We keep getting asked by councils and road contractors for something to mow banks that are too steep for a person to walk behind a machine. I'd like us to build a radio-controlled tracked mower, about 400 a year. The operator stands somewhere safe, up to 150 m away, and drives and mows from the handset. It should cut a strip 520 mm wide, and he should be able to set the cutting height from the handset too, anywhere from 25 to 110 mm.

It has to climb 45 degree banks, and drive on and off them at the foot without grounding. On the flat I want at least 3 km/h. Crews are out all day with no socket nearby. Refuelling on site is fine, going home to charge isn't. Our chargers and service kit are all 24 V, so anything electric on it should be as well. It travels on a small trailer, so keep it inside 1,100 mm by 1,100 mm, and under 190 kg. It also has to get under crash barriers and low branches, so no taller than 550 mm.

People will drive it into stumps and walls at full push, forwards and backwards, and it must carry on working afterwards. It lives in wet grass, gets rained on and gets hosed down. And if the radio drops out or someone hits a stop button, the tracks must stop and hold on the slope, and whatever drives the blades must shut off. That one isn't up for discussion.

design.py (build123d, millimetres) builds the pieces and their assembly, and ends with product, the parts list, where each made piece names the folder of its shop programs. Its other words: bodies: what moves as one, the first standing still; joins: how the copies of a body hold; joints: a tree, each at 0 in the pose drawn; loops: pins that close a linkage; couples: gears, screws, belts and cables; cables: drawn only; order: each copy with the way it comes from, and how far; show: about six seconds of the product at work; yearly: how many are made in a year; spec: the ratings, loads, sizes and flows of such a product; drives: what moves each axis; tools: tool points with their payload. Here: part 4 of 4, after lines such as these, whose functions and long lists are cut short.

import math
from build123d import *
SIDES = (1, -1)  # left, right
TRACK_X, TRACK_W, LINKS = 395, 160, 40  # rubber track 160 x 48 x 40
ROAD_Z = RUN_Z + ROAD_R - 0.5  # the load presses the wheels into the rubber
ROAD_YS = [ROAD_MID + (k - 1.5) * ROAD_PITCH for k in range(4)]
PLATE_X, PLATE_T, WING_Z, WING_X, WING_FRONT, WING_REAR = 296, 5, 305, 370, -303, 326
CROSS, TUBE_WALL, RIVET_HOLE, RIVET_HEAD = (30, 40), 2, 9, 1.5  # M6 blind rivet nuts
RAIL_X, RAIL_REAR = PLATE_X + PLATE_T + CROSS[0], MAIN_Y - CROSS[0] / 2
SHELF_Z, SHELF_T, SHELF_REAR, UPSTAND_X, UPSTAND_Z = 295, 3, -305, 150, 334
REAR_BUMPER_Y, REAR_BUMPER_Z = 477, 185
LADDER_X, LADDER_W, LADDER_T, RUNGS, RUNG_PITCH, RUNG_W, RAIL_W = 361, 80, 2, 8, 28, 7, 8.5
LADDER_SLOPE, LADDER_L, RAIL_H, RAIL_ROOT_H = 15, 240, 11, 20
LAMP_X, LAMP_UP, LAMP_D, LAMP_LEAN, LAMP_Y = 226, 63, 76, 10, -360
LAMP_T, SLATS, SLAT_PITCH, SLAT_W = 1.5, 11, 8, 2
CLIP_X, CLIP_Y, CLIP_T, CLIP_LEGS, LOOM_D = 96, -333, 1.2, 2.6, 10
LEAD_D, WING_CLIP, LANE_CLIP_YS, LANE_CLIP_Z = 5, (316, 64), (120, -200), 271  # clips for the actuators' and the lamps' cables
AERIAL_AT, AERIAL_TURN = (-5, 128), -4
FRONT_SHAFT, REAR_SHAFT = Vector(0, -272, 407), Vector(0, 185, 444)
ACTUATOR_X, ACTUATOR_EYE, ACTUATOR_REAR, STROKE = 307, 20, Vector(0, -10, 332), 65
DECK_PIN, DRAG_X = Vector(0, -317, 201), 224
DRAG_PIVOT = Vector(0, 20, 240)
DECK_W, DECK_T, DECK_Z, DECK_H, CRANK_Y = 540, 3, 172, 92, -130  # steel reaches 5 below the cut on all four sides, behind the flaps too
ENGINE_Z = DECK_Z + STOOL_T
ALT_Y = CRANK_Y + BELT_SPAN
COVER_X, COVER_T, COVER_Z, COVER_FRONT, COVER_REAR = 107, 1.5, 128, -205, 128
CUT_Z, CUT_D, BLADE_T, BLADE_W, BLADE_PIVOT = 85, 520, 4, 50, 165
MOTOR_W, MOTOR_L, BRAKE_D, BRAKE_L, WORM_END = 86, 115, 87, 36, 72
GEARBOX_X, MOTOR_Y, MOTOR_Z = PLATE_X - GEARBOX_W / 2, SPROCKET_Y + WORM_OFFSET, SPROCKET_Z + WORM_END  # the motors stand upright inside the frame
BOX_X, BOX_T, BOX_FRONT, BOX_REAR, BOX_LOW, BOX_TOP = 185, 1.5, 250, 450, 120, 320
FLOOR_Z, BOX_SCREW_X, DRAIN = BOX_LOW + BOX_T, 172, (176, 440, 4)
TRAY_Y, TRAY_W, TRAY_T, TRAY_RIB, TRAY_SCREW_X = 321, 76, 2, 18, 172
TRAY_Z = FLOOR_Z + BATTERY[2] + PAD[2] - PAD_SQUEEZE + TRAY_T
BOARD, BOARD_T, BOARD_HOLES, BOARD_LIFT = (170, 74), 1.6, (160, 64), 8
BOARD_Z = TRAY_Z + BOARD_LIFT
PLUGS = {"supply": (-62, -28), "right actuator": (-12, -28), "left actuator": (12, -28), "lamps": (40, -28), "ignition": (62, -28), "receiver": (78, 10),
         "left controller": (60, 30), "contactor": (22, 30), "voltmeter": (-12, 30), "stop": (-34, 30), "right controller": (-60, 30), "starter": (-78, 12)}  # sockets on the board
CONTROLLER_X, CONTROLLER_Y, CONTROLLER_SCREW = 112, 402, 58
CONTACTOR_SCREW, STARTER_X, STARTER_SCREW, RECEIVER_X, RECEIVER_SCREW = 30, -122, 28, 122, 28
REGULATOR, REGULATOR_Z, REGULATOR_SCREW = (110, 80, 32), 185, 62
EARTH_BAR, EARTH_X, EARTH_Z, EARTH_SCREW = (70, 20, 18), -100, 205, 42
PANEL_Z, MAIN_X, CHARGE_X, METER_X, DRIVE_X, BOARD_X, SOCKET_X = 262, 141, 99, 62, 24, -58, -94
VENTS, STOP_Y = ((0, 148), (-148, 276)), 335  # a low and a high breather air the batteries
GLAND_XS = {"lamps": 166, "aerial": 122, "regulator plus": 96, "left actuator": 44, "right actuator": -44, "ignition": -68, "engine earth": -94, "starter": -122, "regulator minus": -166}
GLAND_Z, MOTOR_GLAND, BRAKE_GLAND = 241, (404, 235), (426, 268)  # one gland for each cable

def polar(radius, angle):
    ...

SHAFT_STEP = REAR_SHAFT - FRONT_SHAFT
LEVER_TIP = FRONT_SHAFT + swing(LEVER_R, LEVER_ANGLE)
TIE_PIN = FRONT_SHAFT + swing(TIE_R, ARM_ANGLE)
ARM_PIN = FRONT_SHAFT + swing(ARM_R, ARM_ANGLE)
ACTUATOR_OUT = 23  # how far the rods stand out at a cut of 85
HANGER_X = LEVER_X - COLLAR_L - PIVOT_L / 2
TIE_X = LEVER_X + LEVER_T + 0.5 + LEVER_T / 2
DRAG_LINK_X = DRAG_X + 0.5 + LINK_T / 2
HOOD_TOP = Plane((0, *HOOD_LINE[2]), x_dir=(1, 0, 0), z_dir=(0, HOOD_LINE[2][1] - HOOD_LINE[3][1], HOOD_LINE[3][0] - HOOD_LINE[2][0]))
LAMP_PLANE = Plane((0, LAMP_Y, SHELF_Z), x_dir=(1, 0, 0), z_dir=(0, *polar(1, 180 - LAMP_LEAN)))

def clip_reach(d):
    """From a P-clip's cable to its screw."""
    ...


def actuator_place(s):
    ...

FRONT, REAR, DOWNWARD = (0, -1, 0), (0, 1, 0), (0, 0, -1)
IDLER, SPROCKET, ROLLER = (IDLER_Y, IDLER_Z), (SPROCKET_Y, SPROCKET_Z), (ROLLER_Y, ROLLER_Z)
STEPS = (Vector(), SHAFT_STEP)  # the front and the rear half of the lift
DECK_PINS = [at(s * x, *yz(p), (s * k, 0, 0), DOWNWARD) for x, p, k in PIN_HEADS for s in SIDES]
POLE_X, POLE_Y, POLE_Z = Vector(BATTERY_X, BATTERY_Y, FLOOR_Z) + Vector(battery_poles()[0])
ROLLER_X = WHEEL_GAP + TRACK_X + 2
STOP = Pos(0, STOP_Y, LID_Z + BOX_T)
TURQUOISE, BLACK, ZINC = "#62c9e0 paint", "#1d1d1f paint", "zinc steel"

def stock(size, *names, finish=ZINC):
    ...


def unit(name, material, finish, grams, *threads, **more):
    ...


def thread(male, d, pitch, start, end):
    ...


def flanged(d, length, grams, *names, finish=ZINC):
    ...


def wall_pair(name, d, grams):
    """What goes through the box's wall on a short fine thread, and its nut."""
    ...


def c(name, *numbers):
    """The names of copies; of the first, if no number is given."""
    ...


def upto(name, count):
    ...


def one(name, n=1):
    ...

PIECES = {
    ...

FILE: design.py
    **dict(zip(("Motor gland", "Motor gland nut"), wall_pair("cable gland M16 x 1.5, IP68, 5 to 10 mm", 16, 7))),
    **dict(zip(("Breather", "Breather nut"), wall_pair("splash-proof vent plug M25 x 1.5", 25, 9))),
    "Cable clip": unit("nylon P-clip 10 mm, 10 wide, M4, black", "PA6", "black plastic", 0.9, flexible=True), "Lead clip": unit("nylon P-clip 5 mm, 10 wide, M4, black", "PA6", "black plastic", 0.6, flexible=True),
    "Rivet nut": unit("blind rivet nut M6, flat head, sheet 0.5-3, steel", ZINC, ZINC, 4.5, thread(False, 6, 1, (0, 0, -7.4), (0, 0, -13.9))),
    "Post bush": unit("wrapped composite bush 16 x 18 x 20", "mild steel strip with sintered bronze and PTFE lining", "tin-plated steel", 8),
    "Deck pin": unit("clevis pin ISO2341 B 10 x 20, 3.2 mm cross hole, zinc-plated", "free-cutting steel", ZINC, 20),
    "Actuator pin": unit("clevis pin ISO2341 B 10 x 35, 3.2 mm cross hole, zinc-plated", "free-cutting steel", ZINC, 29),
    **{name: unit("R-clip 2 mm, for 9 to 12 mm pin, zinc-plated", "spring steel", ZINC, 2, flexible=True) for name in ("Deck clip", "Actuator clip")},
    **{name: unit("parallel key DIN 6885 A 8 x 7 x 50", "steel C45", "steel", 21) for name in ("Sprocket key", "Crank key")},
    "Alternator key": unit("parallel key DIN 6885 A 5 x 5 x 20", "steel C45", "steel", 4),
    "Cutter bolt": unit("hexagon bolt 3/8-24 UNF x 1 1/2, grade 8", "steel", ZINC, 30, thread(True, 9.525, 1.058, (0, 0, 0), (0, 0, -38))),
    "Pulley washer": unit("large washer 6.4 x 24 x 2", "steel", ZINC, 7), "Flap washer": unit("large washer 6.4 x 18 x 1.6, ISO 7093", "steel", ZINC, 2.8),
    "Shaft shim": unit("shim rings 16 x 22, DIN 988, stacked to suit: 0 to 4 mm", "steel", "steel", 3),
    **{name: unit(f"carriage bolt M{d} x 30, DIN 603, class 8.8, zinc plated", "steel", ZINC, grams, thread(True, d, pitch, (0, 0, -8), (0, 0, -30)))
       for name, d, pitch, grams in (("Slider bolt", 10, 1.5, 30), ("Alternator bolt", 8, 1.25, 18))},
    "Blade bolt": unit("countersunk socket screw M10 x 30, ISO 10642, class 10.9", "steel", "blackened steel", 22, thread(True, 10, 1.5, (0, 0, -6.2), (0, 0, -30))),
    "Blade nut": unit("high nylon-insert lock nut M10, ISO 7040, class 10", "steel", ZINC, 12, thread(False, 10, 1.5, (0, 0, 0), (0, 0, 8.9))),
    **flanged(8, 12, 9, "Wheel screw"), **flanged(8, 20, 13, "Lever screw", "Drag screw"), **flanged(8, 18, 12, "Tie screw"),
    **flanged(8, 40, 20, "Roller screw", finish="blackened steel"), **flanged(6, 10, 4, "Bogie screw"), **flanged(6, 20, 6, "Box screw"),
    **flanged(6, 10, 4, "Upstand screw", finish="blackened steel"),
    **{name: unit("countersunk socket screw M8 x 25, ISO 10642, class 10.9, with thread-locking patch", "steel", "blackened steel", 11, thread(True, 8, 1.25, (0, 0, -5), (0, 0, -25)))
       for name in ("Idler screw", "Sprocket screw")},
    **{f"Road bearing {part}": unit("sealed ball bearing 6202-2RS C3, 15 x 35 x 11", "steel", "steel", grams) for part, grams in (("inner", 14), ("outer", 31))},
    **{f"Idler bearing {part}": unit("sealed ball bearing 6204-2RS C3, 20 x 47 x 14", "steel", "steel", grams) for part, grams in (("inner", 34), ("outer", 72))},
    **{f"Sprocket bearing {part}": unit("sealed ball bearing 6205-2RS C3, 25 x 52 x 15", "steel", "steel", grams) for part, grams in (("inner", 42), ("outer", 86))},
    **stock("ISO4017 M8x40", "Jack screw"), **stock("ISO4017 M12x90", "Tension screw"), **stock("ISO4032 M12", "Tension nut"),
    **stock("ISO7040 M10", "Slider nut"), **stock("ISO7089 M10", "Slider washer", "Blade washer", "Cutter washer"), **stock("ISO7040 M8", "Post nut", "Block nut", "Alternator nut"),
    **stock("ISO4017 M8x75", "Post bolt"), **stock("ISO4017 M8x20", "Engine bolt"), **stock("ISO4762 M8x25", "Reducer bolt"), **stock("ISO4017 M8x16", "Carrier bolt"), **stock("ISO4017 M6x16", "Pulley bolt"),
    **stock("ISO7380 M8x16", "Lamp screw"), **stock("ISO7380 M6x10", "Hood screw", "Housing screw", "Tray screw", "Lid screw"), **stock("ISO7380 M6x12", "Flap screw"),
    **stock("ISO7380 M6x12", "Guard screw", finish="blackened steel"), **stock("ISO7380 M4x8", "Clip screw", finish="blackened steel"),
    **stock("ISO7380 M5x10", "Cover screw"), **stock("ISO7380 M5x8", "Terminal screw"), **stock("ISO7089 M8", "Alternator washer"),
    **stock("ISO4762 M8x50", "Front cap screw", finish="blackened steel"), **stock("ISO4762 M8x70", "Rear cap screw", finish=TURQUOISE), **stock("ISO4762 M8x30", "Block screw"),
    **stock("ISO7380 M4x6", "Floor screw", "Regulator screw", "Unit screw", "Earth screw"),
    **stock("ISO7380 M3x6", "Board screw"), **stock("STANDOFF M3x10", "Board standoff"),
    **stock("CLINCH M6", "Housing nut", "Tray nut", "Lid nut", "Hood nut", "Flap nut", "Upstand nut"), **stock("CLINCH M4", "Floor nut", "Regulator nut", "Unit nut", "Clip nut", "Earth nut"),
}

NAMES = (("left", 1, 1), ("right", -1, 2))  # a side's name, sign and number
X, Z = [1, 0, 0], [0, 0, 1]
bodies, joints, loops, joins, order = {"frame": []}, [], [], [], []


def hinge(name, on, point, copies, axis=X, **more):
    bodies[name] = copies
    joints.append({"name": name, "type": "hinge", "on": on, "moves": name, "at": list(point), "axis": axis, **more})


def join(kind, first, *others):
    joins.extend([first, other, kind] for other in others)


def put(copies, way=None, travel=60, **more):
    return {"put": copies if isinstance(copies, list) else [copies], **({"from": list(way), "travel": travel} if way else {}), **more}


def group(name, *steps):
    order.append({"group": name, "steps": list(steps)})
    return "@" + name


def side_x(s, point):
    return Vector(s, point.Y, point.Z)


# What moves
hinge("front lift shaft", "frame", FRONT_SHAFT, ["Front tube-1", *upto("Front lever", 2), *upto("Drive arm", 4), *upto("Front plug", 2), *upto("Front cap", 2), *upto("Front cap screw", 2),
                                                 *upto("Lever bush", 2), *upto("Lever screw", 2), *upto("Actuator pin", 2), *upto("Actuator clip", 2)])
hinge("rear lift shaft", "frame", REAR_SHAFT, ["Rear tube-1", *upto("Rear lever", 2), *upto("Rear plug", 2), *upto("Shaft shim", 2), *upto("Rear cap", 2), *upto("Rear cap screw", 2), *c("Lever bush", 3, 4), *c("Lever screw", 3, 4)])
ENGINE_PARTS = ["Engine block-1", "Engine shroud-1", "Filler cap-1", "Air cleaner-1", "Silencer-1", "Starter motor-1"]
DECK_LUGS = [*upto("Front lug", 4), *upto("Rear lug", 2)]
for name, s, n in NAMES:
    hinge(f"{name} drag link", "frame", side_x(s * DRAG_LINK_X, DRAG_PIVOT), c("Drag link", n))
hinge("deck", "left drag link", side_x(DRAG_LINK_X, DECK_PIN), ["Deck-1", "Deck rib-1", "Stool-1", "Jack lug-1", "Jack screw-1", *DECK_LUGS, "Belt cover-1", "Pulley cover-1", "Alternator-1", "V belt-1", *ENGINE_PARTS,
                                                              *[copy for p in ("Flap", "Rub block", "Block screw", "Block nut", "Alternator bolt", "Alternator washer", "Alternator nut") for copy in upto(p, 2)],
                                                              *[copy for p in ("Flap screw", "Flap washer", "Flap nut") for copy in upto(p, 16)],
                                                              *upto("Cover screw", 6), *upto("Engine bolt", 3), *upto("Deck pin", 6), *upto("Deck clip", 6)])
loops.append({"between": ["right drag link", "deck"], "at": list(side_x(-DRAG_LINK_X, DECK_PIN)), "axis": X})
hinge("cutter", "deck", (0, CRANK_Y, ENGINE_Z), ["Crankshaft-1", "Crank key-1", "Crank pulley-1", "Cutter hub-1", "Blade carrier-1", "Cutter washer-1", "Cutter bolt-1", *upto("Carrier bolt", 2),
                                                 *upto("Blade bush", 2), *upto("Blade bolt", 2), *upto("Blade washer", 2), *upto("Blade nut", 2)], [0, 0, -1])
hinge("alternator", "deck", (0, ALT_Y, ENGINE_Z), ["Alternator shaft-1", "Alternator key-1", "Alternator pulley-1", "Pulley washer-1", "Pulley bolt-1"], [0, 0, -1])
for name, s, n in NAMES:
    both = (2 * n - 1, 2 * n)
    hinge(f"swing blade {n}", "cutter", (s * BLADE_PIVOT, CRANK_Y, CUT_Z), c("Blade", n), Z, range=[-160, 116], holds_by="load")  # flung outward; it folds back from a stone
    hinge(f"{name} tie rod", "front lift shaft", side_x(s * TIE_X, TIE_PIN), [one("Tie rod", n), *c("Tie bush", n, n + 2), *c("Tie screw", n, n + 2)])
    loops.append({"between": [f"{name} tie rod", "rear lift shaft"], "at": list(side_x(s * TIE_X, TIE_PIN + SHAFT_STEP)), "axis": X})
    for end, step, k in (("front", STEPS[0], n), ("rear", STEPS[1], n + 2)):
        hinge(f"{name} {end} hanger", f"{end} lift shaft", side_x(s * HANGER_X, LEVER_TIP + step), c("Hanger", k))
        loops.append({"between": [f"{name} {end} hanger", "deck"], "at": list(side_x(s * HANGER_X, DECK_PIN + step)), "axis": X})
    hinge(f"{name} actuator", "frame", side_x(s * ACTUATOR_X, ACTUATOR_REAR), c("Actuator", n))
    bodies[f"{name} actuator rod"] = c("Actuator rod", n)
    joints.append({"name": f"{name} lift", "type": "slide", "on": f"{name} actuator", "moves": f"{name} actuator rod", "at": list(side_x(s * ACTUATOR_X, ARM_PIN)),
                   "axis": list((ARM_PIN - ACTUATOR_REAR).normalized()), "range": [-ACTUATOR_OUT, STROKE - ACTUATOR_OUT]})  # drawn in, it lifts the deck
    loops.append({"between": [f"{name} actuator rod", "front lift shaft"], "at": list(side_x(s * ACTUATOR_X, ARM_PIN)), "axis": X})
    hinge(f"{name} sprocket", "frame", (s * TRACK_X, *SPROCKET), [*[one(p, n) for p in ("Output shaft", "Sprocket key", "Sprocket hub", "Tooth wheel", "Sprocket cap", "Sprocket screw")],
                                                                  *[one(p, n) for p in ("Sprocket bearing inner", "Sprocket spokes", "Sprocket drum", "Inner spokes")], *c("Sprocket rim", *both)])
    hinge(f"{name} idler", "frame", (s * TRACK_X, *IDLER), [one("Idler axle", n), *[one(p, k) for p in ("Idler bearing inner", "Idler hub", "Idler spokes", "Idler rim", "Idler screw") for k in both]])
    hinge(f"{name} carrier roller", "frame", (s * ROLLER_X, *ROLLER), c("Carrier roller", n))
    for k, y in enumerate(ROAD_YS, 4 * n - 3):
        hinge(f"road wheel {k}", "frame", (s * TRACK_X, y, ROAD_Z), [one("Road axle", k), *[one(p, j) for p in ("Road bearing inner", "Road wheel", "Wheel screw") for j in (2 * k - 1, 2 * k)]])

# The frame: MIG fillet welds, powder-coated as one
LEFT, RIGHT, ABOVE = (1, 0, 0), (-1, 0, 0), (0, 0, 1)
CROSS_TUBES = ["Cross tube-1", "Floor tube-1", "Lid tube-1", "Rear bumper-1"]
order += [put("Side plate left-1"), put(CROSS_TUBES, RIGHT), put("Side plate right-1", RIGHT), put("Main tube-1", LEFT, 2 * RAIL_X), put("Front shelf-1", ABOVE), put("Front bumper-1", FRONT)]
join("weld", "Cross tube-1", "Front shelf-1", "Front bumper-1")
for name, s, n in NAMES:
    way, plate, ribs = (s, 0, 0), f"Side plate {name}-1", c("Outrigger", *range(4 * n - 3, 4 * n + 1))
    on_wing = [one("Rear post", n), one("Actuator bracket", n), f"Rear horn {name}-1"]
    order += [put(one("Side rail", n), way), put(ribs, way), put(one("Track beam", n), way), put([one("Tension lug", n), one("Roller bracket", n), *on_wing], ABOVE), put(one("Stand off", n), (-s, 0, 0), 30)]
    join("weld", plate, *CROSS_TUBES, "Main tube-1", one("Side rail", n), *ribs, *on_wing, one("Stand off", n))
    join("weld", one("Side rail", n), "Main tube-1", *ribs)
    join("weld", one("Track beam", n), *ribs, one("Tension lug", n), one("Roller bracket", n))
SHELF_NUTS = upto("Hood nut", 2) + upto("Clip nut", 2)
join("press", "Front shelf-1", *SHELF_NUTS, *upto("Upstand nut", 2))
join("crimp", "Floor tube-1", *c("Rivet nut", 1, 2))
join("crimp", "Lid tube-1", *c("Rivet nut", 3, 4))
order += [put(SHELF_NUTS, DOWNWARD, 15), put(c("Rivet nut", 1, 2), ABOVE, 20), put(c("Rivet nut", 3, 4), REAR, 20), put(c("Lead clip", 1, 2), ABOVE), put(c("Clip screw", 3, 4), ABOVE),
          put(c("Lead clip", 3, 4), RIGHT), put(c("Clip screw", 5, 6), RIGHT), put(upto("Upstand nut", 2), REAR, 15), put(upto("Upstand screw", 2), FRONT, 20)]

for name, s, n in NAMES:
    way, back, both = (s, 0, 0), (-s, 0, 0), (2 * n - 1, 2 * n)
    ways = dict(zip(both, (way, back)))

    def bearings(kind, k, way, travel=40):
        return put([one(f"{kind} bearing inner", k), one(f"{kind} bearing outer", k)], way, travel)

    join("weld", one("Slider", n), one("Idler boss", n), one("Tension tab", n), *c("Guide pin", *both))
    slider_group = group(f"{name} slider", put(one("Slider", n)), put(one("Idler boss", n), FRONT), put(one("Tension tab", n), ABOVE), put(c("Guide pin", *both), way),
                         put(one("Idler axle", n), way, 110), *[bearings("Idler", k, w) for k, w in ways.items()])
    order += [put(slider_group, DOWNWARD, 80), put(c("Slider bolt", *both), DOWNWARD, 80), put(c("Slider washer", *both), ABOVE, 30), put(c("Slider nut", *both), ABOVE, 30),
              put(group(f"{name} tension screw", put(one("Tension screw", n)), put(one("Tension nut", n), FRONT, 70)), REAR, 60)]
    for k, w in ways.items():
        join("press", one("Idler bearing inner", k), one("Idler axle", n))
    for b in both:
        plates, axles = c("Bogie plate", 2 * b - 1, 2 * b), (2 * b - 1, 2 * b)
        steps = [put(plates[0]), put(c("Road boss", *axles), DOWNWARD), put(plates[1], ABOVE), put(c("Road axle", *axles), way, 110)]
        steps += [put(one("Bogie shim", k), w, 10) for k, w in zip(axles, (way, back))]  # grease holds them until the bogie is in
        for a in axles:
            join("weld", one("Road boss", a), *plates)
            for k, w in ((2 * a - 1, way), (2 * a, back)):
                steps += [bearings("Road", k, w), put(one("Road wheel", k), w, 30), put(one("Wheel screw", k), w, 30)]
                join("press", one("Road axle", a), one("Road bearing inner", k), one("Road wheel", k))
        order.append(put(group(f"bogie {b}", *steps), DOWNWARD, 80))
    for j, w in enumerate((way, back)):
        order.append(put(c("Bogie screw", *range(8 * n - 7 + 4 * j, 8 * n - 3 + 4 * j)), w, 120))
    for k, w in ways.items():
        join("weld", one("Idler spokes", k), one("Idler hub", k), one("Idler rim", k))
        wheel = group(f"idler wheel {k}", put(one("Idler hub", k)), put(one("Idler spokes", k), (-w[0], 0, 0)), put(one("Idler rim", k), (-w[0], 0, 0)))
        order += [put(wheel, w, 22), put(one("Idler screw", k), w, 26)]
    order += [put(one("Roller spindle", n), way), put(one("Carrier roller", n), way), put(one("Roller screw", n), way)]
    gearmotor = [one(p, n) for p in ("Worm reducer", "Track motor", "Motor brake", "Output shaft")]
    order += [put(gearmotor, path=[[-s * 155, 0, 0], [0, 0, 45], [0, 36, 0], [0, 0, 300]])]
    join("press", one("Sprocket bearing inner", n), one("Output shaft", n))  # drawn on with a sleeve, by the thread in the shaft's end
    order += [put(one("Bearing housing", n), way, 150), bearings("Sprocket", n, way, 80)]
    order += [put(c("Reducer bolt", *range(4 * n - 3, 4 * n + 1)), way, 30), put(one("Sprocket key", n), REAR, 15)]
    spokes = dict(zip(both, (one("Sprocket spokes", n), one("Inner spokes", n))))
    join("weld", one("Sprocket hub", n), one("Tooth wheel", n), one("Sprocket spokes", n))
    join("weld", one("Sprocket drum", n), one("Tooth wheel", n), one("Inner spokes", n))
    for k in both:
        join("weld", spokes[k], one("Sprocket rim", k))
    sprocket = group(f"{name} sprocket wheel", put(one("Sprocket hub", n)), put(one("Tooth wheel", n), way, 90), put(one("Sprocket drum", n), back, 40),
                     *[put(copy, w, 40) for k, w in ways.items() for copy in (spokes[k], one("Sprocket rim", k))])
    order += [put(sprocket, way, 130), put(one("Sprocket cap", n), way), put(one("Sprocket screw", n), way)]

# Front lift shaft, actuators and tie rods
join("weld", "Front tube-1", *upto("Front lever", 2), *upto("Drive arm", 4), *upto("Front plug", 2))
join("weld", "Rear tube-1", *upto("Rear lever", 2), *upto("Rear plug", 2))
steps = [put("Front tube-1")]
for name, s, n in NAMES:
    steps += [put(p, (s, 0, 0), 80) for p in (one("Front lever", n), one("Drive arm", 2 * n), one("Drive arm", 2 * n - 1), one("Front plug", n))]
for name, s, n in NAMES:
    way, back = (s, 0, 0), (-s, 0, 0)
    join("press", one("Post bush", n), one("Front post", n))  # the bush is sold oversize for an H7 hole, but drawn at its nominal size
    join("press", one("Post bush", n + 2), one("Rear post", n))
    steps += [put([one("Actuator", n), one("Actuator rod", n)], REAR), put(one("Actuator pin", n), way, 45), put(one("Actuator clip", n), FRONT, 25),
              put(one("Front post", n), way), put(one("Post bush", n), way, 30), put(one("Front cap", n), way), put(one("Front cap screw", n), way)]
order += [put(group("front lift", *steps), ABOVE, 150), put(upto("Post bolt", 4), ABOVE, 80), put(upto("Post nut", 4), DOWNWARD, 18)]
for name, s, n in NAMES:
    way, back = (s, 0, 0), (-s, 0, 0)
    order += [put(one("Actuator pin", n + 2), way, 45), put(one("Actuator clip", n + 2), REAR, 25), put(one("Post bush", n + 2), way, 30),
              put(one("Tie rod", n), REAR, 40), put(one("Tie bush", n), back, 15), put(one("Tie screw", n), back, 22)]

# Hood: TIG-welded at its seams; then the rear lift shaft
join("weld", "Hood top-1", "Hood side left-1", "Hood side right-1", "Well wall-1", *upto("Guard stay", 2))
for name, _, n in NAMES:
    join("weld", f"Hood side {name}-1", one("Hood tab", n))
hood = group("hood", put("Hood top-1"), put("Hood side left-1", LEFT), put("Hood side right-1", RIGHT), put("Well wall-1", DOWNWARD, 120), put(upto("Guard stay", 2) + upto("Hood tab", 2), ABOVE),
             put("Aerial-1", HOOD_TOP.z_dir, 20), put("Aerial nut-1", -HOOD_TOP.z_dir, 15))
order += [put(hood, ABOVE, 200), put(upto("Hood screw", 2), REAR, 20), put(c("Hood screw", 3, 4), ABOVE, 30)]
order.append(put(group("rear lift", put("Rear tube-1"), *[put(one(p, n), (s, 0, 0), 80) for _, s, n in NAMES for p in ("Rear lever", "Rear plug")]), ABOVE, 120))
for name, s, n in NAMES:
    order += [put(one("Shaft shim", n), ABOVE, 30), put(one("Rear cap", n), (s, 0, 0)), put(one("Rear cap screw", n), (s, 0, 0), 80), put(one("Tie bush", n + 2), (-s, 0, 0), 15),
              put(one("Tie screw", n + 2), path=[[-s * 22, 0, 0], [0, -100, -300]])]

# Lamps
for name, s, n in NAMES:
    housing = f"Lamp housing {name}-1"
    nuts = c("Housing nut", 2 * n - 1, 2 * n)
    join("weld", housing, one("Lamp strut", n))
    join("press", housing, *nuts)
    lamp = group(f"{name} lamp", put(housing), put(nuts, ABOVE, 15), put(one("Lamp strut", n), (s, 0, 0), 15), put([one("Lamp", n), one("Lamp lens", n)], REAR, 70))
    order += [put(lamp, ABOVE, 130), put([one("Lamp screw", n), *c("Housing screw", 2 * n - 1, 2 * n)], DOWNWARD, 20)]
order += [put(upto("Cable clip", 2), ABOVE), put(upto("Clip screw", 2), ABOVE)]

# The deck is built on the bench and raised into the frame
join("weld", "Deck-1", "Deck rib-1", "Stool-1", *DECK_LUGS)
join("weld", "Stool-1", "Jack lug-1")
join("press", "Deck-1", *upto("Flap nut", 16))
steps = [put("Deck-1"), put("Deck rib-1", DOWNWARD), put(["Stool-1", *DECK_LUGS], ABOVE), put("Jack lug-1", ABOVE), put(upto("Flap nut", 8), REAR, 15), put(c("Flap nut", *range(9, 17)), FRONT, 15),
         *[put(one(p, n), (k * s, 0, 0), 40) for _, s, n in NAMES for p, k in (("Rub block", 1), ("Block screw", 1), ("Block nut", -1))],
         put([*ENGINE_PARTS, "Crankshaft-1"], ABOVE, 110), put(upto("Engine bolt", 3), DOWNWARD), put(["Alternator-1", "Alternator shaft-1"], ABOVE),
         put(upto("Alternator bolt", 2), DOWNWARD), put(upto("Alternator washer", 2), ABOVE), put(upto("Alternator nut", 2), ABOVE), put(["Crank key-1", "Alternator key-1"], LEFT, 15),
         put(["Crank pulley-1", "Alternator pulley-1"], DOWNWARD, 90), put("Pulley washer-1", DOWNWARD), put("Pulley bolt-1", DOWNWARD), put("V belt-1", in_place="wound"), put("Jack screw-1", REAR),
         put("Cutter hub-1", DOWNWARD, 80), put("Pulley cover-1", path=[[0, 0, -8], [0, -45, 0], [0, 0, -100]]),
         put("Belt cover-1", turn={"at": [0, CRANK_Y, COVER_Z], "axis": X, "angle": -20}, path=[[0, *polar(45, -20)], [0, 0, -120]]),
         put(upto("Cover screw", 6), DOWNWARD), put("Blade carrier-1", DOWNWARD), put("Cutter washer-1", DOWNWARD), put(["Cutter bolt-1", *upto("Carrier bolt", 2)], DOWNWARD),
         put(upto("Blade", 2), DOWNWARD), put(upto("Blade bush", 2), DOWNWARD), put(upto("Blade bolt", 2), DOWNWARD),
         *[put(upto(p, 2), path=[[0, 0, 20], [0, 60, 0], [0, 0, -100]]) for p in ("Blade washer", "Blade nut")]]
for n, way in enumerate((FRONT, REAR), 1):
    steps += [put(one("Flap", n), way), *[put(upto(p, 8 * n)[-8:], way) for p in ("Flap washer", "Flap screw")]]
for name, s, n in NAMES:
    back = (-s, 0, 0)
    for bar, bush, screw, way in ((one("Hanger", n), one("Lever bush", n), one("Lever screw", n), DOWNWARD), (one("Drag link", n), one("Drag bush", n), one("Drag screw", n), DOWNWARD),
                                   (one("Hanger", n + 2), one("Lever bush", n + 2), one("Lever screw", n + 2), (LEVER_TIP - DECK_PIN).normalized())):
        order += [put(group(f"bushed {bar}", put(bar), put(bush, (s, 0, 0), 20)), way, 360), put(screw, path=[[-s * 30, 0, 0], list(Vector(way) * 360)])]
order.append(put(group("cutter deck", *steps), DOWNWARD, 400))

for k, place in enumerate(DECK_PINS, 1):
    way_in = [[0, -150, 0]] if k < 5 else [[0, -40, 0], list(place.z_axis.direction * 250)]
    order += [put(one("Deck pin", k), path=[list(place.z_axis.direction * 22), *way_in]), put(one("Deck clip", k), ABOVE, 25)]

# The rear box is welded, coated and fitted out on the bench, and lowered into the frame
FLOOR_NUTS, FRONT_GLANDS = upto("Tray nut", 2) + upto("Floor nut", 6), len(GLAND_XS)
join("weld", "Box floor-1", "Box shell-1", "Battery stop-1")
join("press", "Box floor-1", *FLOOR_NUTS, *upto("Regulator nut", 2))
join("press", "Box shell-1", *upto("Lid nut", 4), *upto("Earth nut", 2))
join("press", "Battery tray-1", *upto("Board standoff", 7), *upto("Unit nut", 4))
join("glue", "Battery tray-1", "Battery pad-1")
join("glue", "Box floor-1", "Battery pad-2")
join("glue", "Box lid-1", "Lid gasket-1")
join("press", "Fuse-1", "Fuse cover-1")
steps = [put("Box floor-1"), put("Box shell-1", REAR, 220), put("Battery stop-1", ABOVE, 200), put(FLOOR_NUTS, DOWNWARD, 15), put([*upto("Regulator nut", 2), "Battery pad-2"], REAR, 15),
         put(upto("Lid nut", 2), FRONT, 15), put(upto("Earth nut", 2), REAR, 15), put([*upto("Motor controller", 2), "Contactor-1"], ABOVE, 200), put(upto("Floor screw", 6), ABOVE, 200),
         put("Earth bar-1", FRONT), put(upto("Earth screw", 2), FRONT, 15),
         put(["Main switch-1", "Voltmeter-1", "Charging socket-1", "Charge breaker-1", *upto("Drive breaker", 2), "Board breaker-1", *upto("Breather", 2)], REAR),
         put(["Switch nut-2", "Meter nut-1", "Socket nut-1", *upto("Breaker nut", 4)], FRONT, 50), put(upto("Breather nut", 2), FRONT, 12)]
for name, s, n in NAMES:
    join("press", one("Battery", n), one("Pole boot", n))
    steps += [put([one("Motor gland", n), one("Gland", FRONT_GLANDS + n)], (s, 0, 0), 15), put([one("Motor gland nut", n), one("Gland nut", FRONT_GLANDS + n), one("Lid nut", n + 2)], (-s, 0, 0), 12)]
order += [put(group("rear box", *steps), ABOVE, 300), put(upto("Box screw", 2), ABOVE, 200), put(c("Box screw", 3, 4), REAR, 30),
          put(upto("Gland", FRONT_GLANDS), FRONT, 15), put(upto("Gland nut", FRONT_GLANDS), REAR, 15), put("Regulator-1", DOWNWARD, 160), put(upto("Regulator screw", 2), FRONT, 15)]
tray = group("tray", put("Battery tray-1"), put([*upto("Board standoff", 7), *upto("Unit nut", 4), "Battery pad-1"], DOWNWARD, 20),
             put(["Control board-1", "Starter relay-1", "Receiver-1"], ABOVE), put(upto("Board screw", 7) + upto("Unit screw", 4), ABOVE))
lid = group("lid", put("Box lid-1"), put("Lid gasket-1", DOWNWARD), put("Stop button-1", ABOVE), put("Switch nut-1", DOWNWARD))
order += [put(upto("Battery", 2), ABOVE, 200), put(tray, ABOVE, 200), put(upto("Tray screw", 2), ABOVE, 200), put("Fuse-1", ABOVE, 100), put(upto("Terminal screw", 4), ABOVE, 100),
          put(["Fuse cover-1", *upto("Pole boot", 2)], ABOVE, 100), put(lid, ABOVE, 100), put(c("Lid screw", 1, 2), REAR), put("Lid screw-3", LEFT, 15), put("Lid screw-4", RIGHT, 15)]

# Guards, tracks and the handset
for name, s, n in NAMES:
    join("weld", f"Ladder {name}-1", one("Guard bracket", n))
    guard = group(f"{name} guard", put(one("Guard bracket", n)), put(f"Ladder {name}-1", (0, *polar(-1, LADDER_SLOPE))))
    order += [put(guard, path=[[s * 20, 0, 0], [0, 0, 120]]), put(c("Guard screw", 2 * n - 1, 2 * n), (s, 0, 0))]
order += [put(upto("Track", 2), in_place="wound"), put(["Transmitter-1", *upto("Gimbal", 2), "Display-1", *upto("Radio switch", 6)], ABOVE)]
join("rests", "Transmitter-1", "Hood top-1")

# Electrics
# Rails: 24 V from two 12 Ah batteries, in series through a 175 A fuse. The alternator charges them at their float voltage, 27.6 V, with up to 55 A, through its regulator and
#        the 70 A breaker (10 mm2). That lead ends on the batteries' side of the main switch, so opening the switch drops every relay and stops engine and tracks.
#        24 V drive: main switch and contactor, both 200 A, 25 mm2; then a 60 A breaker and 10 mm2 for each controller (39 A rated, 78 A for seconds), and back by the earth bar.
#        24 V auxiliary: main switch, 15 A breaker, 10 A fuse on the board; 1.5 mm2, 7 A. A mains charger plugs in behind that breaker.
#        5 V logic: the board's converter, 0.5 A, for its processor and the receiver.
# Track motors and their Hall sensors: each controller, by the 10 mm cable. Spring brakes (0.5 A): each controller's brake output, by the 4 mm cable.
# Speed, direction and brake release: the board, by a 4-core lead to each controller. Receiver: serial input of the board; aerial by coax.
# Actuators (2.1 A each, limit switches inside): relays K1 and K2. Lamps (0.75 A): K3. Starter relay's coil: K4. Ignition: K5 earths it when unpowered.
# Contactor coil: K6. Stop button: it opens the supply of all relay coils, so that the contactor drops, the brakes close, the lift stands and the engine dies.
# Voltmeter: the auxiliary rail. Starter motor: its relay, 16 mm2, with the engine's lead to the earth bar as the return.
# The box is sealed: the controllers give their heat to its floor, and the regulator stands outside.

def cable(d, finish, *corners):
    """Straight runs between corners (x, y, z, and the body if it isn't the frame), bent at more than three diameters."""
    points, through = [Vector(*p[:3]) for p in corners], []
    ways = [(b - a).normalized() for a, b in zip(points, points[1:])]
    for corner, point, before, after in zip(corners, points, ways[:1] + ways, ways + ways[-1:]):
        reach = 3.3 * d * math.tan(math.radians(before.get_angle(after)) / 2)
        ends = [(point - before * reach, before), (point + after * reach, after)] if reach > 0.01 else [(point, after)]
        through += [[(*corner, "frame")[3], list(p), list(way)] for p, way in ends]
    return {"d": d, "finish": finish, "through": through}


def plug(name, rise):
    """Up from a socket on the board."""
    x, y = PLUGS[name]
    return (x, TRAY_Y + y, BOARD_Z + BOARD_T), (x, TRAY_Y + y, rise)


def gland_run(name, start, end):
    """Through this cable's gland in the box's front."""
    return [(GLAND_XS[name], y, GLAND_Z) for y in (start, end)]


def to_earth(x):
    """Straight back onto a stud of the earth bar."""
    return (x, 395, EARTH_Z), (x, BOX_REAR - BOX_T - EARTH_BAR[2], EARTH_Z)


RED, SHEATH = "red rubber", "black rubber"
CASE_Z, STUD_Z, RELAY_Z = FLOOR_Z + 42, FLOOR_Z + 56, TRAY_Z + 56  # the tops of the controllers, and of the contactor's and the relay's studs
STUD_IN, STUD_OUT, BREAKER_R = CONTROLLER_Y - 12, CONTROLLER_Y + 12, 5.5
SWITCH_Y, BREAKER_Y, METER_Y, REGULATOR_Y = BOX_REAR - 45, BOX_REAR - 40, BOX_REAR - 36, BOX_FRONT - REGULATOR[2]
SUPPLY_X, SUPPLY_Y, BOARD_TOP = plug("supply", 0)[0]
LAMP_BACK, BRAKE_Z = LAMP_PLANE.from_local_coords((0, LAMP_UP, -LAMP_T - 38.5)), MOTOR_Z + MOTOR_L + BRAKE_L / 2
STUB, SOCKET = (actuator_place(1) * Pos(-36, 0, 6)).position, HOOD_TOP.from_local_coords((*AERIAL_AT, -10))
LOOM_Y, LOOM_Z = CLIP_Y + clip_reach(LOOM_D), SHELF_Z + LOOM_D / 2 + CLIP_T
LANE_X, LANE_Z, LEAD_Y, LEAD_Z = PLATE_X - LEAD_D / 2 - CLIP_T, LANE_CLIP_Z + clip_reach(LEAD_D), WING_CLIP[1] + clip_reach(LEAD_D), WING_Z + LEAD_D / 2 + CLIP_T

CABLES = [
    # The batteries' side of the main switch is its upper half
    cable(9, RED, (POLE_X, POLE_Y, POLE_Z + 2), (POLE_X, POLE_Y, PANEL_Z + 5), (MAIN_X, SWITCH_Y, PANEL_Z + 5)),  # battery plus to the main switch
    cable(6, RED, (MAIN_X, 416, PANEL_Z + 10.5), (MAIN_X, 416, 296), (CHARGE_X, 416, 296), (CHARGE_X, 416, PANEL_Z + BREAKER_R)),  # from that stud to the charge breaker
    cable(6, RED, (CHARGE_X, BREAKER_Y, PANEL_Z), (CHARGE_X, 360, PANEL_Z), *gland_run("regulator plus", 280, 196), (50, 196, 200), (50, REGULATOR_Y, 200)),  # and on to the regulator
    cable(6, SHEATH, (-50, REGULATOR_Y, 200), (-50, 196, 200), *gland_run("regulator minus", 196, 358), *to_earth(-127)),
    cable(10, SHEATH, (54, ALT_Y, 270, "deck"), (125, ALT_Y, 270, "deck"), (125, 150, 290, "deck"), (0, 172, REGULATOR_Z), (0, REGULATOR_Y, REGULATOR_Z)),  # alternator
    cable(9, SHEATH, (-POLE_X, POLE_Y, POLE_Z + 2), (-POLE_X, POLE_Y, 258), (-153, 305, 258), (-153, 345, 250), *to_earth(-111)),  # battery minus
    # The load side is its lower half
    cable(9, RED, (MAIN_X, SWITCH_Y, PANEL_Z - 5), (MAIN_X, 370, PANEL_Z - 5), (0, STUD_IN, 222), (0, STUD_IN, STUD_Z)),  # main switch to contactor
    cable(7, RED, (-4, STUD_IN, STUD_Z - 3), (-38, STUD_IN, STUD_Z - 3), (-38, STUD_IN, 306), (STARTER_X + 12, TRAY_Y, 306), (STARTER_X + 12, TRAY_Y, RELAY_Z)),  # from that stud to the starter relay
    cable(7, RED, (STARTER_X - 12, TRAY_Y - 4, RELAY_Z - 4), (STARTER_X - 12, 295, RELAY_Z - 4), *gland_run("starter", 280, 185), (-165, 95, 310, "deck"), (-112, 20, 250, "deck"), (-112, CRANK_Y + 98, 250, "deck")),
    cable(7, SHEATH, *to_earth(GLAND_XS["engine earth"])[::-1], *gland_run("engine earth", 365, 185), (-100, 95, 310, "deck"), (-55, 10, 250, "deck"), (-55, CRANK_Y + 74, 250, "deck")),
    cable(6, SHEATH, (-131, 436, EARTH_Z - EARTH_BAR[1] / 2), (-131, 436, CASE_Z)),  # earth bar to each controller
    cable(6, SHEATH, (EARTH_X + EARTH_BAR[0] / 2, 436, EARTH_Z), (-44, 436, EARTH_Z), (-44, 436, 128), (CONTROLLER_X - 50, 436, 128)),
    cable(3, RED, (MAIN_X, 429, PANEL_Z - 10.5), (MAIN_X, 429, 241), (BOARD_X, 429, 241), (BOARD_X, 429, PANEL_Z - BREAKER_R)),  # main switch to the board's breaker
    cable(3, RED, *plug("supply", 285), (BOARD_X, 416, 285), (BOARD_X, 416, PANEL_Z + BREAKER_R)),
    cable(3, SHEATH, (SUPPLY_X - 4, SUPPLY_Y, BOARD_TOP), (SUPPLY_X - 4, SUPPLY_Y, 275), (-76, 385, 275), *to_earth(-76)),
    cable(3, RED, (SOCKET_X + 7.5, 433, PANEL_Z), (BOARD_X - BREAKER_R, 433, PANEL_Z)),  # charging socket
    cable(3, SHEATH, (SOCKET_X, 433, PANEL_Z - 7.5), (SOCKET_X, 433, EARTH_Z + EARTH_BAR[1] / 2)),
    # Leads from the board
    cable(3, SHEATH, *plug("ignition", 262), (PLUGS["ignition"][0], 271, 262), (GLAND_XS["ignition"], 271, 262), *gland_run("ignition", 271, 185), (-80, 95, 325, "deck"), (-40, 5, 275, "deck"),
          (-40, CRANK_Y + 83, 275, "deck")),
    cable(4, SHEATH, *plug("stop", 300), (70, 351, 300), (70, STOP_Y, 262), (0, STOP_Y, 262), (0, STOP_Y, STOP.position.Z - 45)),  # with slack to lift the lid
    cable(3, SHEATH, *plug("voltmeter", 275), (METER_X, 385, PANEL_Z), (METER_X, METER_Y, PANEL_Z)),
    cable(4, SHEATH, *plug("contactor", 256), (22, 378, 256), (22, 378, 205), (11, 400, 185), (11, 400, STUD_Z - 10)),
    cable(3, SHEATH, *plug("starter", 255), (STARTER_X + 14.7, TRAY_Y + 12, 255)),
    cable(3, SHEATH, *plug("receiver", 268), (RECEIVER_X - 6, TRAY_Y + 10, 268), (RECEIVER_X - 6, TRAY_Y + 10, TRAY_Z + 16)),
    cable(3, SHEATH, (RECEIVER_X, TRAY_Y - 14, TRAY_Z + 16), (RECEIVER_X, TRAY_Y - 14, 256), (RECEIVER_X, 290, 256), *gland_run("aerial", 272, 214), (60, 210, 380), (SOCKET.X, SOCKET.Y, 385), tuple(SOCKET)),
    cable(LEAD_D, SHEATH, *plug("lamps", 285), (GLAND_XS["lamps"], 293, 285), *gland_run("lamps", 293, 211), (LANE_X, 211, GLAND_Z), (LANE_X, 165, LANE_Z), (LANE_X, -270, LANE_Z), (LANE_X, -297, 303),
          (LAMP_X + 8, -297, 303), (LAMP_X + 8, -290, LAMP_BACK.Z), (LAMP_X + 8, LAMP_BACK.Y, LAMP_BACK.Z)),
    cable(LOOM_D, "#2b2b2d rubber", *[(s * x, y, z) for s in SIDES for x, y, z in  # the braided loom from lamp to lamp
                                    [(LAMP_X - 14, LAMP_BACK.Y, LAMP_BACK.Z), (182, -276, 354), (140, -315, 346), (124, LOOM_Y, LOOM_Z)][::s]]),
]
for name, s, n in NAMES:
    x, (motor_y, motor_z), (brake_y, brake_z), lift_x = s * DRIVE_X, MOTOR_GLAND, BRAKE_GLAND, GLAND_XS[f"{name} actuator"]
    CABLES += [
        cable(6, RED, (s * 4, STUD_OUT, STUD_Z - 3), (x, STUD_OUT, STUD_Z - 3), (x, STUD_OUT, PANEL_Z - BREAKER_R)),  # contactor to the drive breaker
        cable(6, RED, (x, 422, PANEL_Z - BREAKER_R), (x, 422, 225), (s * 66, 422, 195), (s * 66, 422, CASE_Z)),  # and on to the controller
        cable(4, SHEATH, *plug(f"{name} controller", 256), (s * 86, 367, 256), (s * 86, 367, CASE_Z)),
        cable(10, SHEATH, (s * 143, motor_y, CASE_Z), (s * 143, motor_y, motor_z), (s * GEARBOX_X, motor_y, motor_z), (s * GEARBOX_X, MOTOR_Y + MOTOR_W / 2, motor_z)),  # phases and Hall sensors
        cable(4, SHEATH, (s * 158, brake_y, CASE_Z), (s * 158, brake_y, brake_z), (s * 225, brake_y, brake_z),
              *[(s * (GEARBOX_X - polar(r, 45)[0]), MOTOR_Y + polar(r, 45)[1], BRAKE_Z) for r in (BRAKE_D / 2 + 20, BRAKE_D / 2)]),  # brake
        cable(LEAD_D, SHEATH, *plug(f"{name} actuator", 276), (lift_x, 280, 276), *gland_run(f"{name} actuator", 280, 205), (lift_x, 205, LEAD_Z), (s * 200, 205, LEAD_Z), (s * 200, LEAD_Y, LEAD_Z),
              (s * 345, LEAD_Y, LEAD_Z), (s * 345, 55, STUB.Z), (s * ACTUATOR_X, 40, STUB.Z), (s * ACTUATOR_X, STUB.Y, STUB.Z, f"{name} actuator")),
    ]

product = {
    "name": "Radio-controlled tracked mower",
    "yearly": 400,
    "pieces": PIECES,
    "bodies": bodies,
    "joins": joins,
    "joints": joints,
    "loops": loops,
    "couples": [*[{"follows": joint, "drive": f"{name} sprocket", "between": [wheel, one("Tooth wheel", n)], "belt": one("Track", n)} for name, _, n in NAMES
                  for joint, wheel in ((f"{name} idler", one("Idler rim", 2 * n - 1)), (f"{name} carrier roller", one("Carrier roller", n)),
                                       *[(f"road wheel {k}", one("Road wheel", 2 * k)) for k in range(4 * n - 3, 4 * n + 1)])],
                {"follows": "alternator", "drive": "cutter", "between": ["Alternator pulley-1", "Crank pulley-1"], "belt": "V belt-1"}],
    # Track: 800 W at 3000 rpm is 2.55 N m; through 40:1 at 70% that is 71 N m at 75 rpm: 3.5 km/h, a slope of 40 degrees, and 45 (76 N m) for a while.
    # The alternator alone keeps up 2.2 km/h on 40 degrees, or full speed on 24; for more, the batteries help out for a quarter of an hour.
    # Cutter: 4.5 kW at 3200 rpm, 87 m/s at the tips. Lift: the stroke sets the cut from 20 to 127 mm in 11 s, with 335 N at most on each actuator.
    # An actuator has no brake but a self-locking screw
    "drives": [*[{"joint": f"{name} sprocket", "by": [one("Worm reducer", n), one("Output shaft", n)], "rated": 71, "peak": 140, "speed": 450, "brake": True} for name, _, n in NAMES],
               *[{"joint": f"{name} lift", "by": [one("Actuator", n), one("Actuator rod", n)], "rated": 1500, "peak": 1500, "speed": 6, "brake": True} for name, _, n in NAMES],
               {"joint": "cutter", "by": ["Engine block-1", "Crankshaft-1"], "rated": 13, "peak": 14, "speed": 19200}],
    "tools": [{"on": "Blade carrier-1", "at": [0, CRANK_Y, CUT_Z], "payload_kg": 0}],
    "cables": CABLES,
    "order": order,
    "show": [{"move": {"left lift": 40}, "seconds": 1.5}, {"light": True, "seconds": 0.5}, {"move": {"cutter": 1440, "left sprocket": 360, "right sprocket": 360}, "seconds": 3, "steady": True},
             {"move": {"left lift": -22}, "seconds": 1.5}],
    "spec": {"grams": 145000, "volts": 24,
             "loads": [{"on": "Front bumper-1", "newtons": 250, "way": [0, 1, 0], "at": [480, -340, 285]},
                       {"on": "Ladder left-1", "newtons": 100, "way": [0, 0, -1], "at": [LADDER_X - 4, -125, 428]},
                       {"on": "Rear bumper-1", "newtons": 2300, "way": [0, -1, 0], "at": [0, REAR_BUMPER_Y + CROSS[0] / 2, REAR_BUMPER_Z]},
                       {"joint": "left sprocket", "newton_metres": 140}]},
}
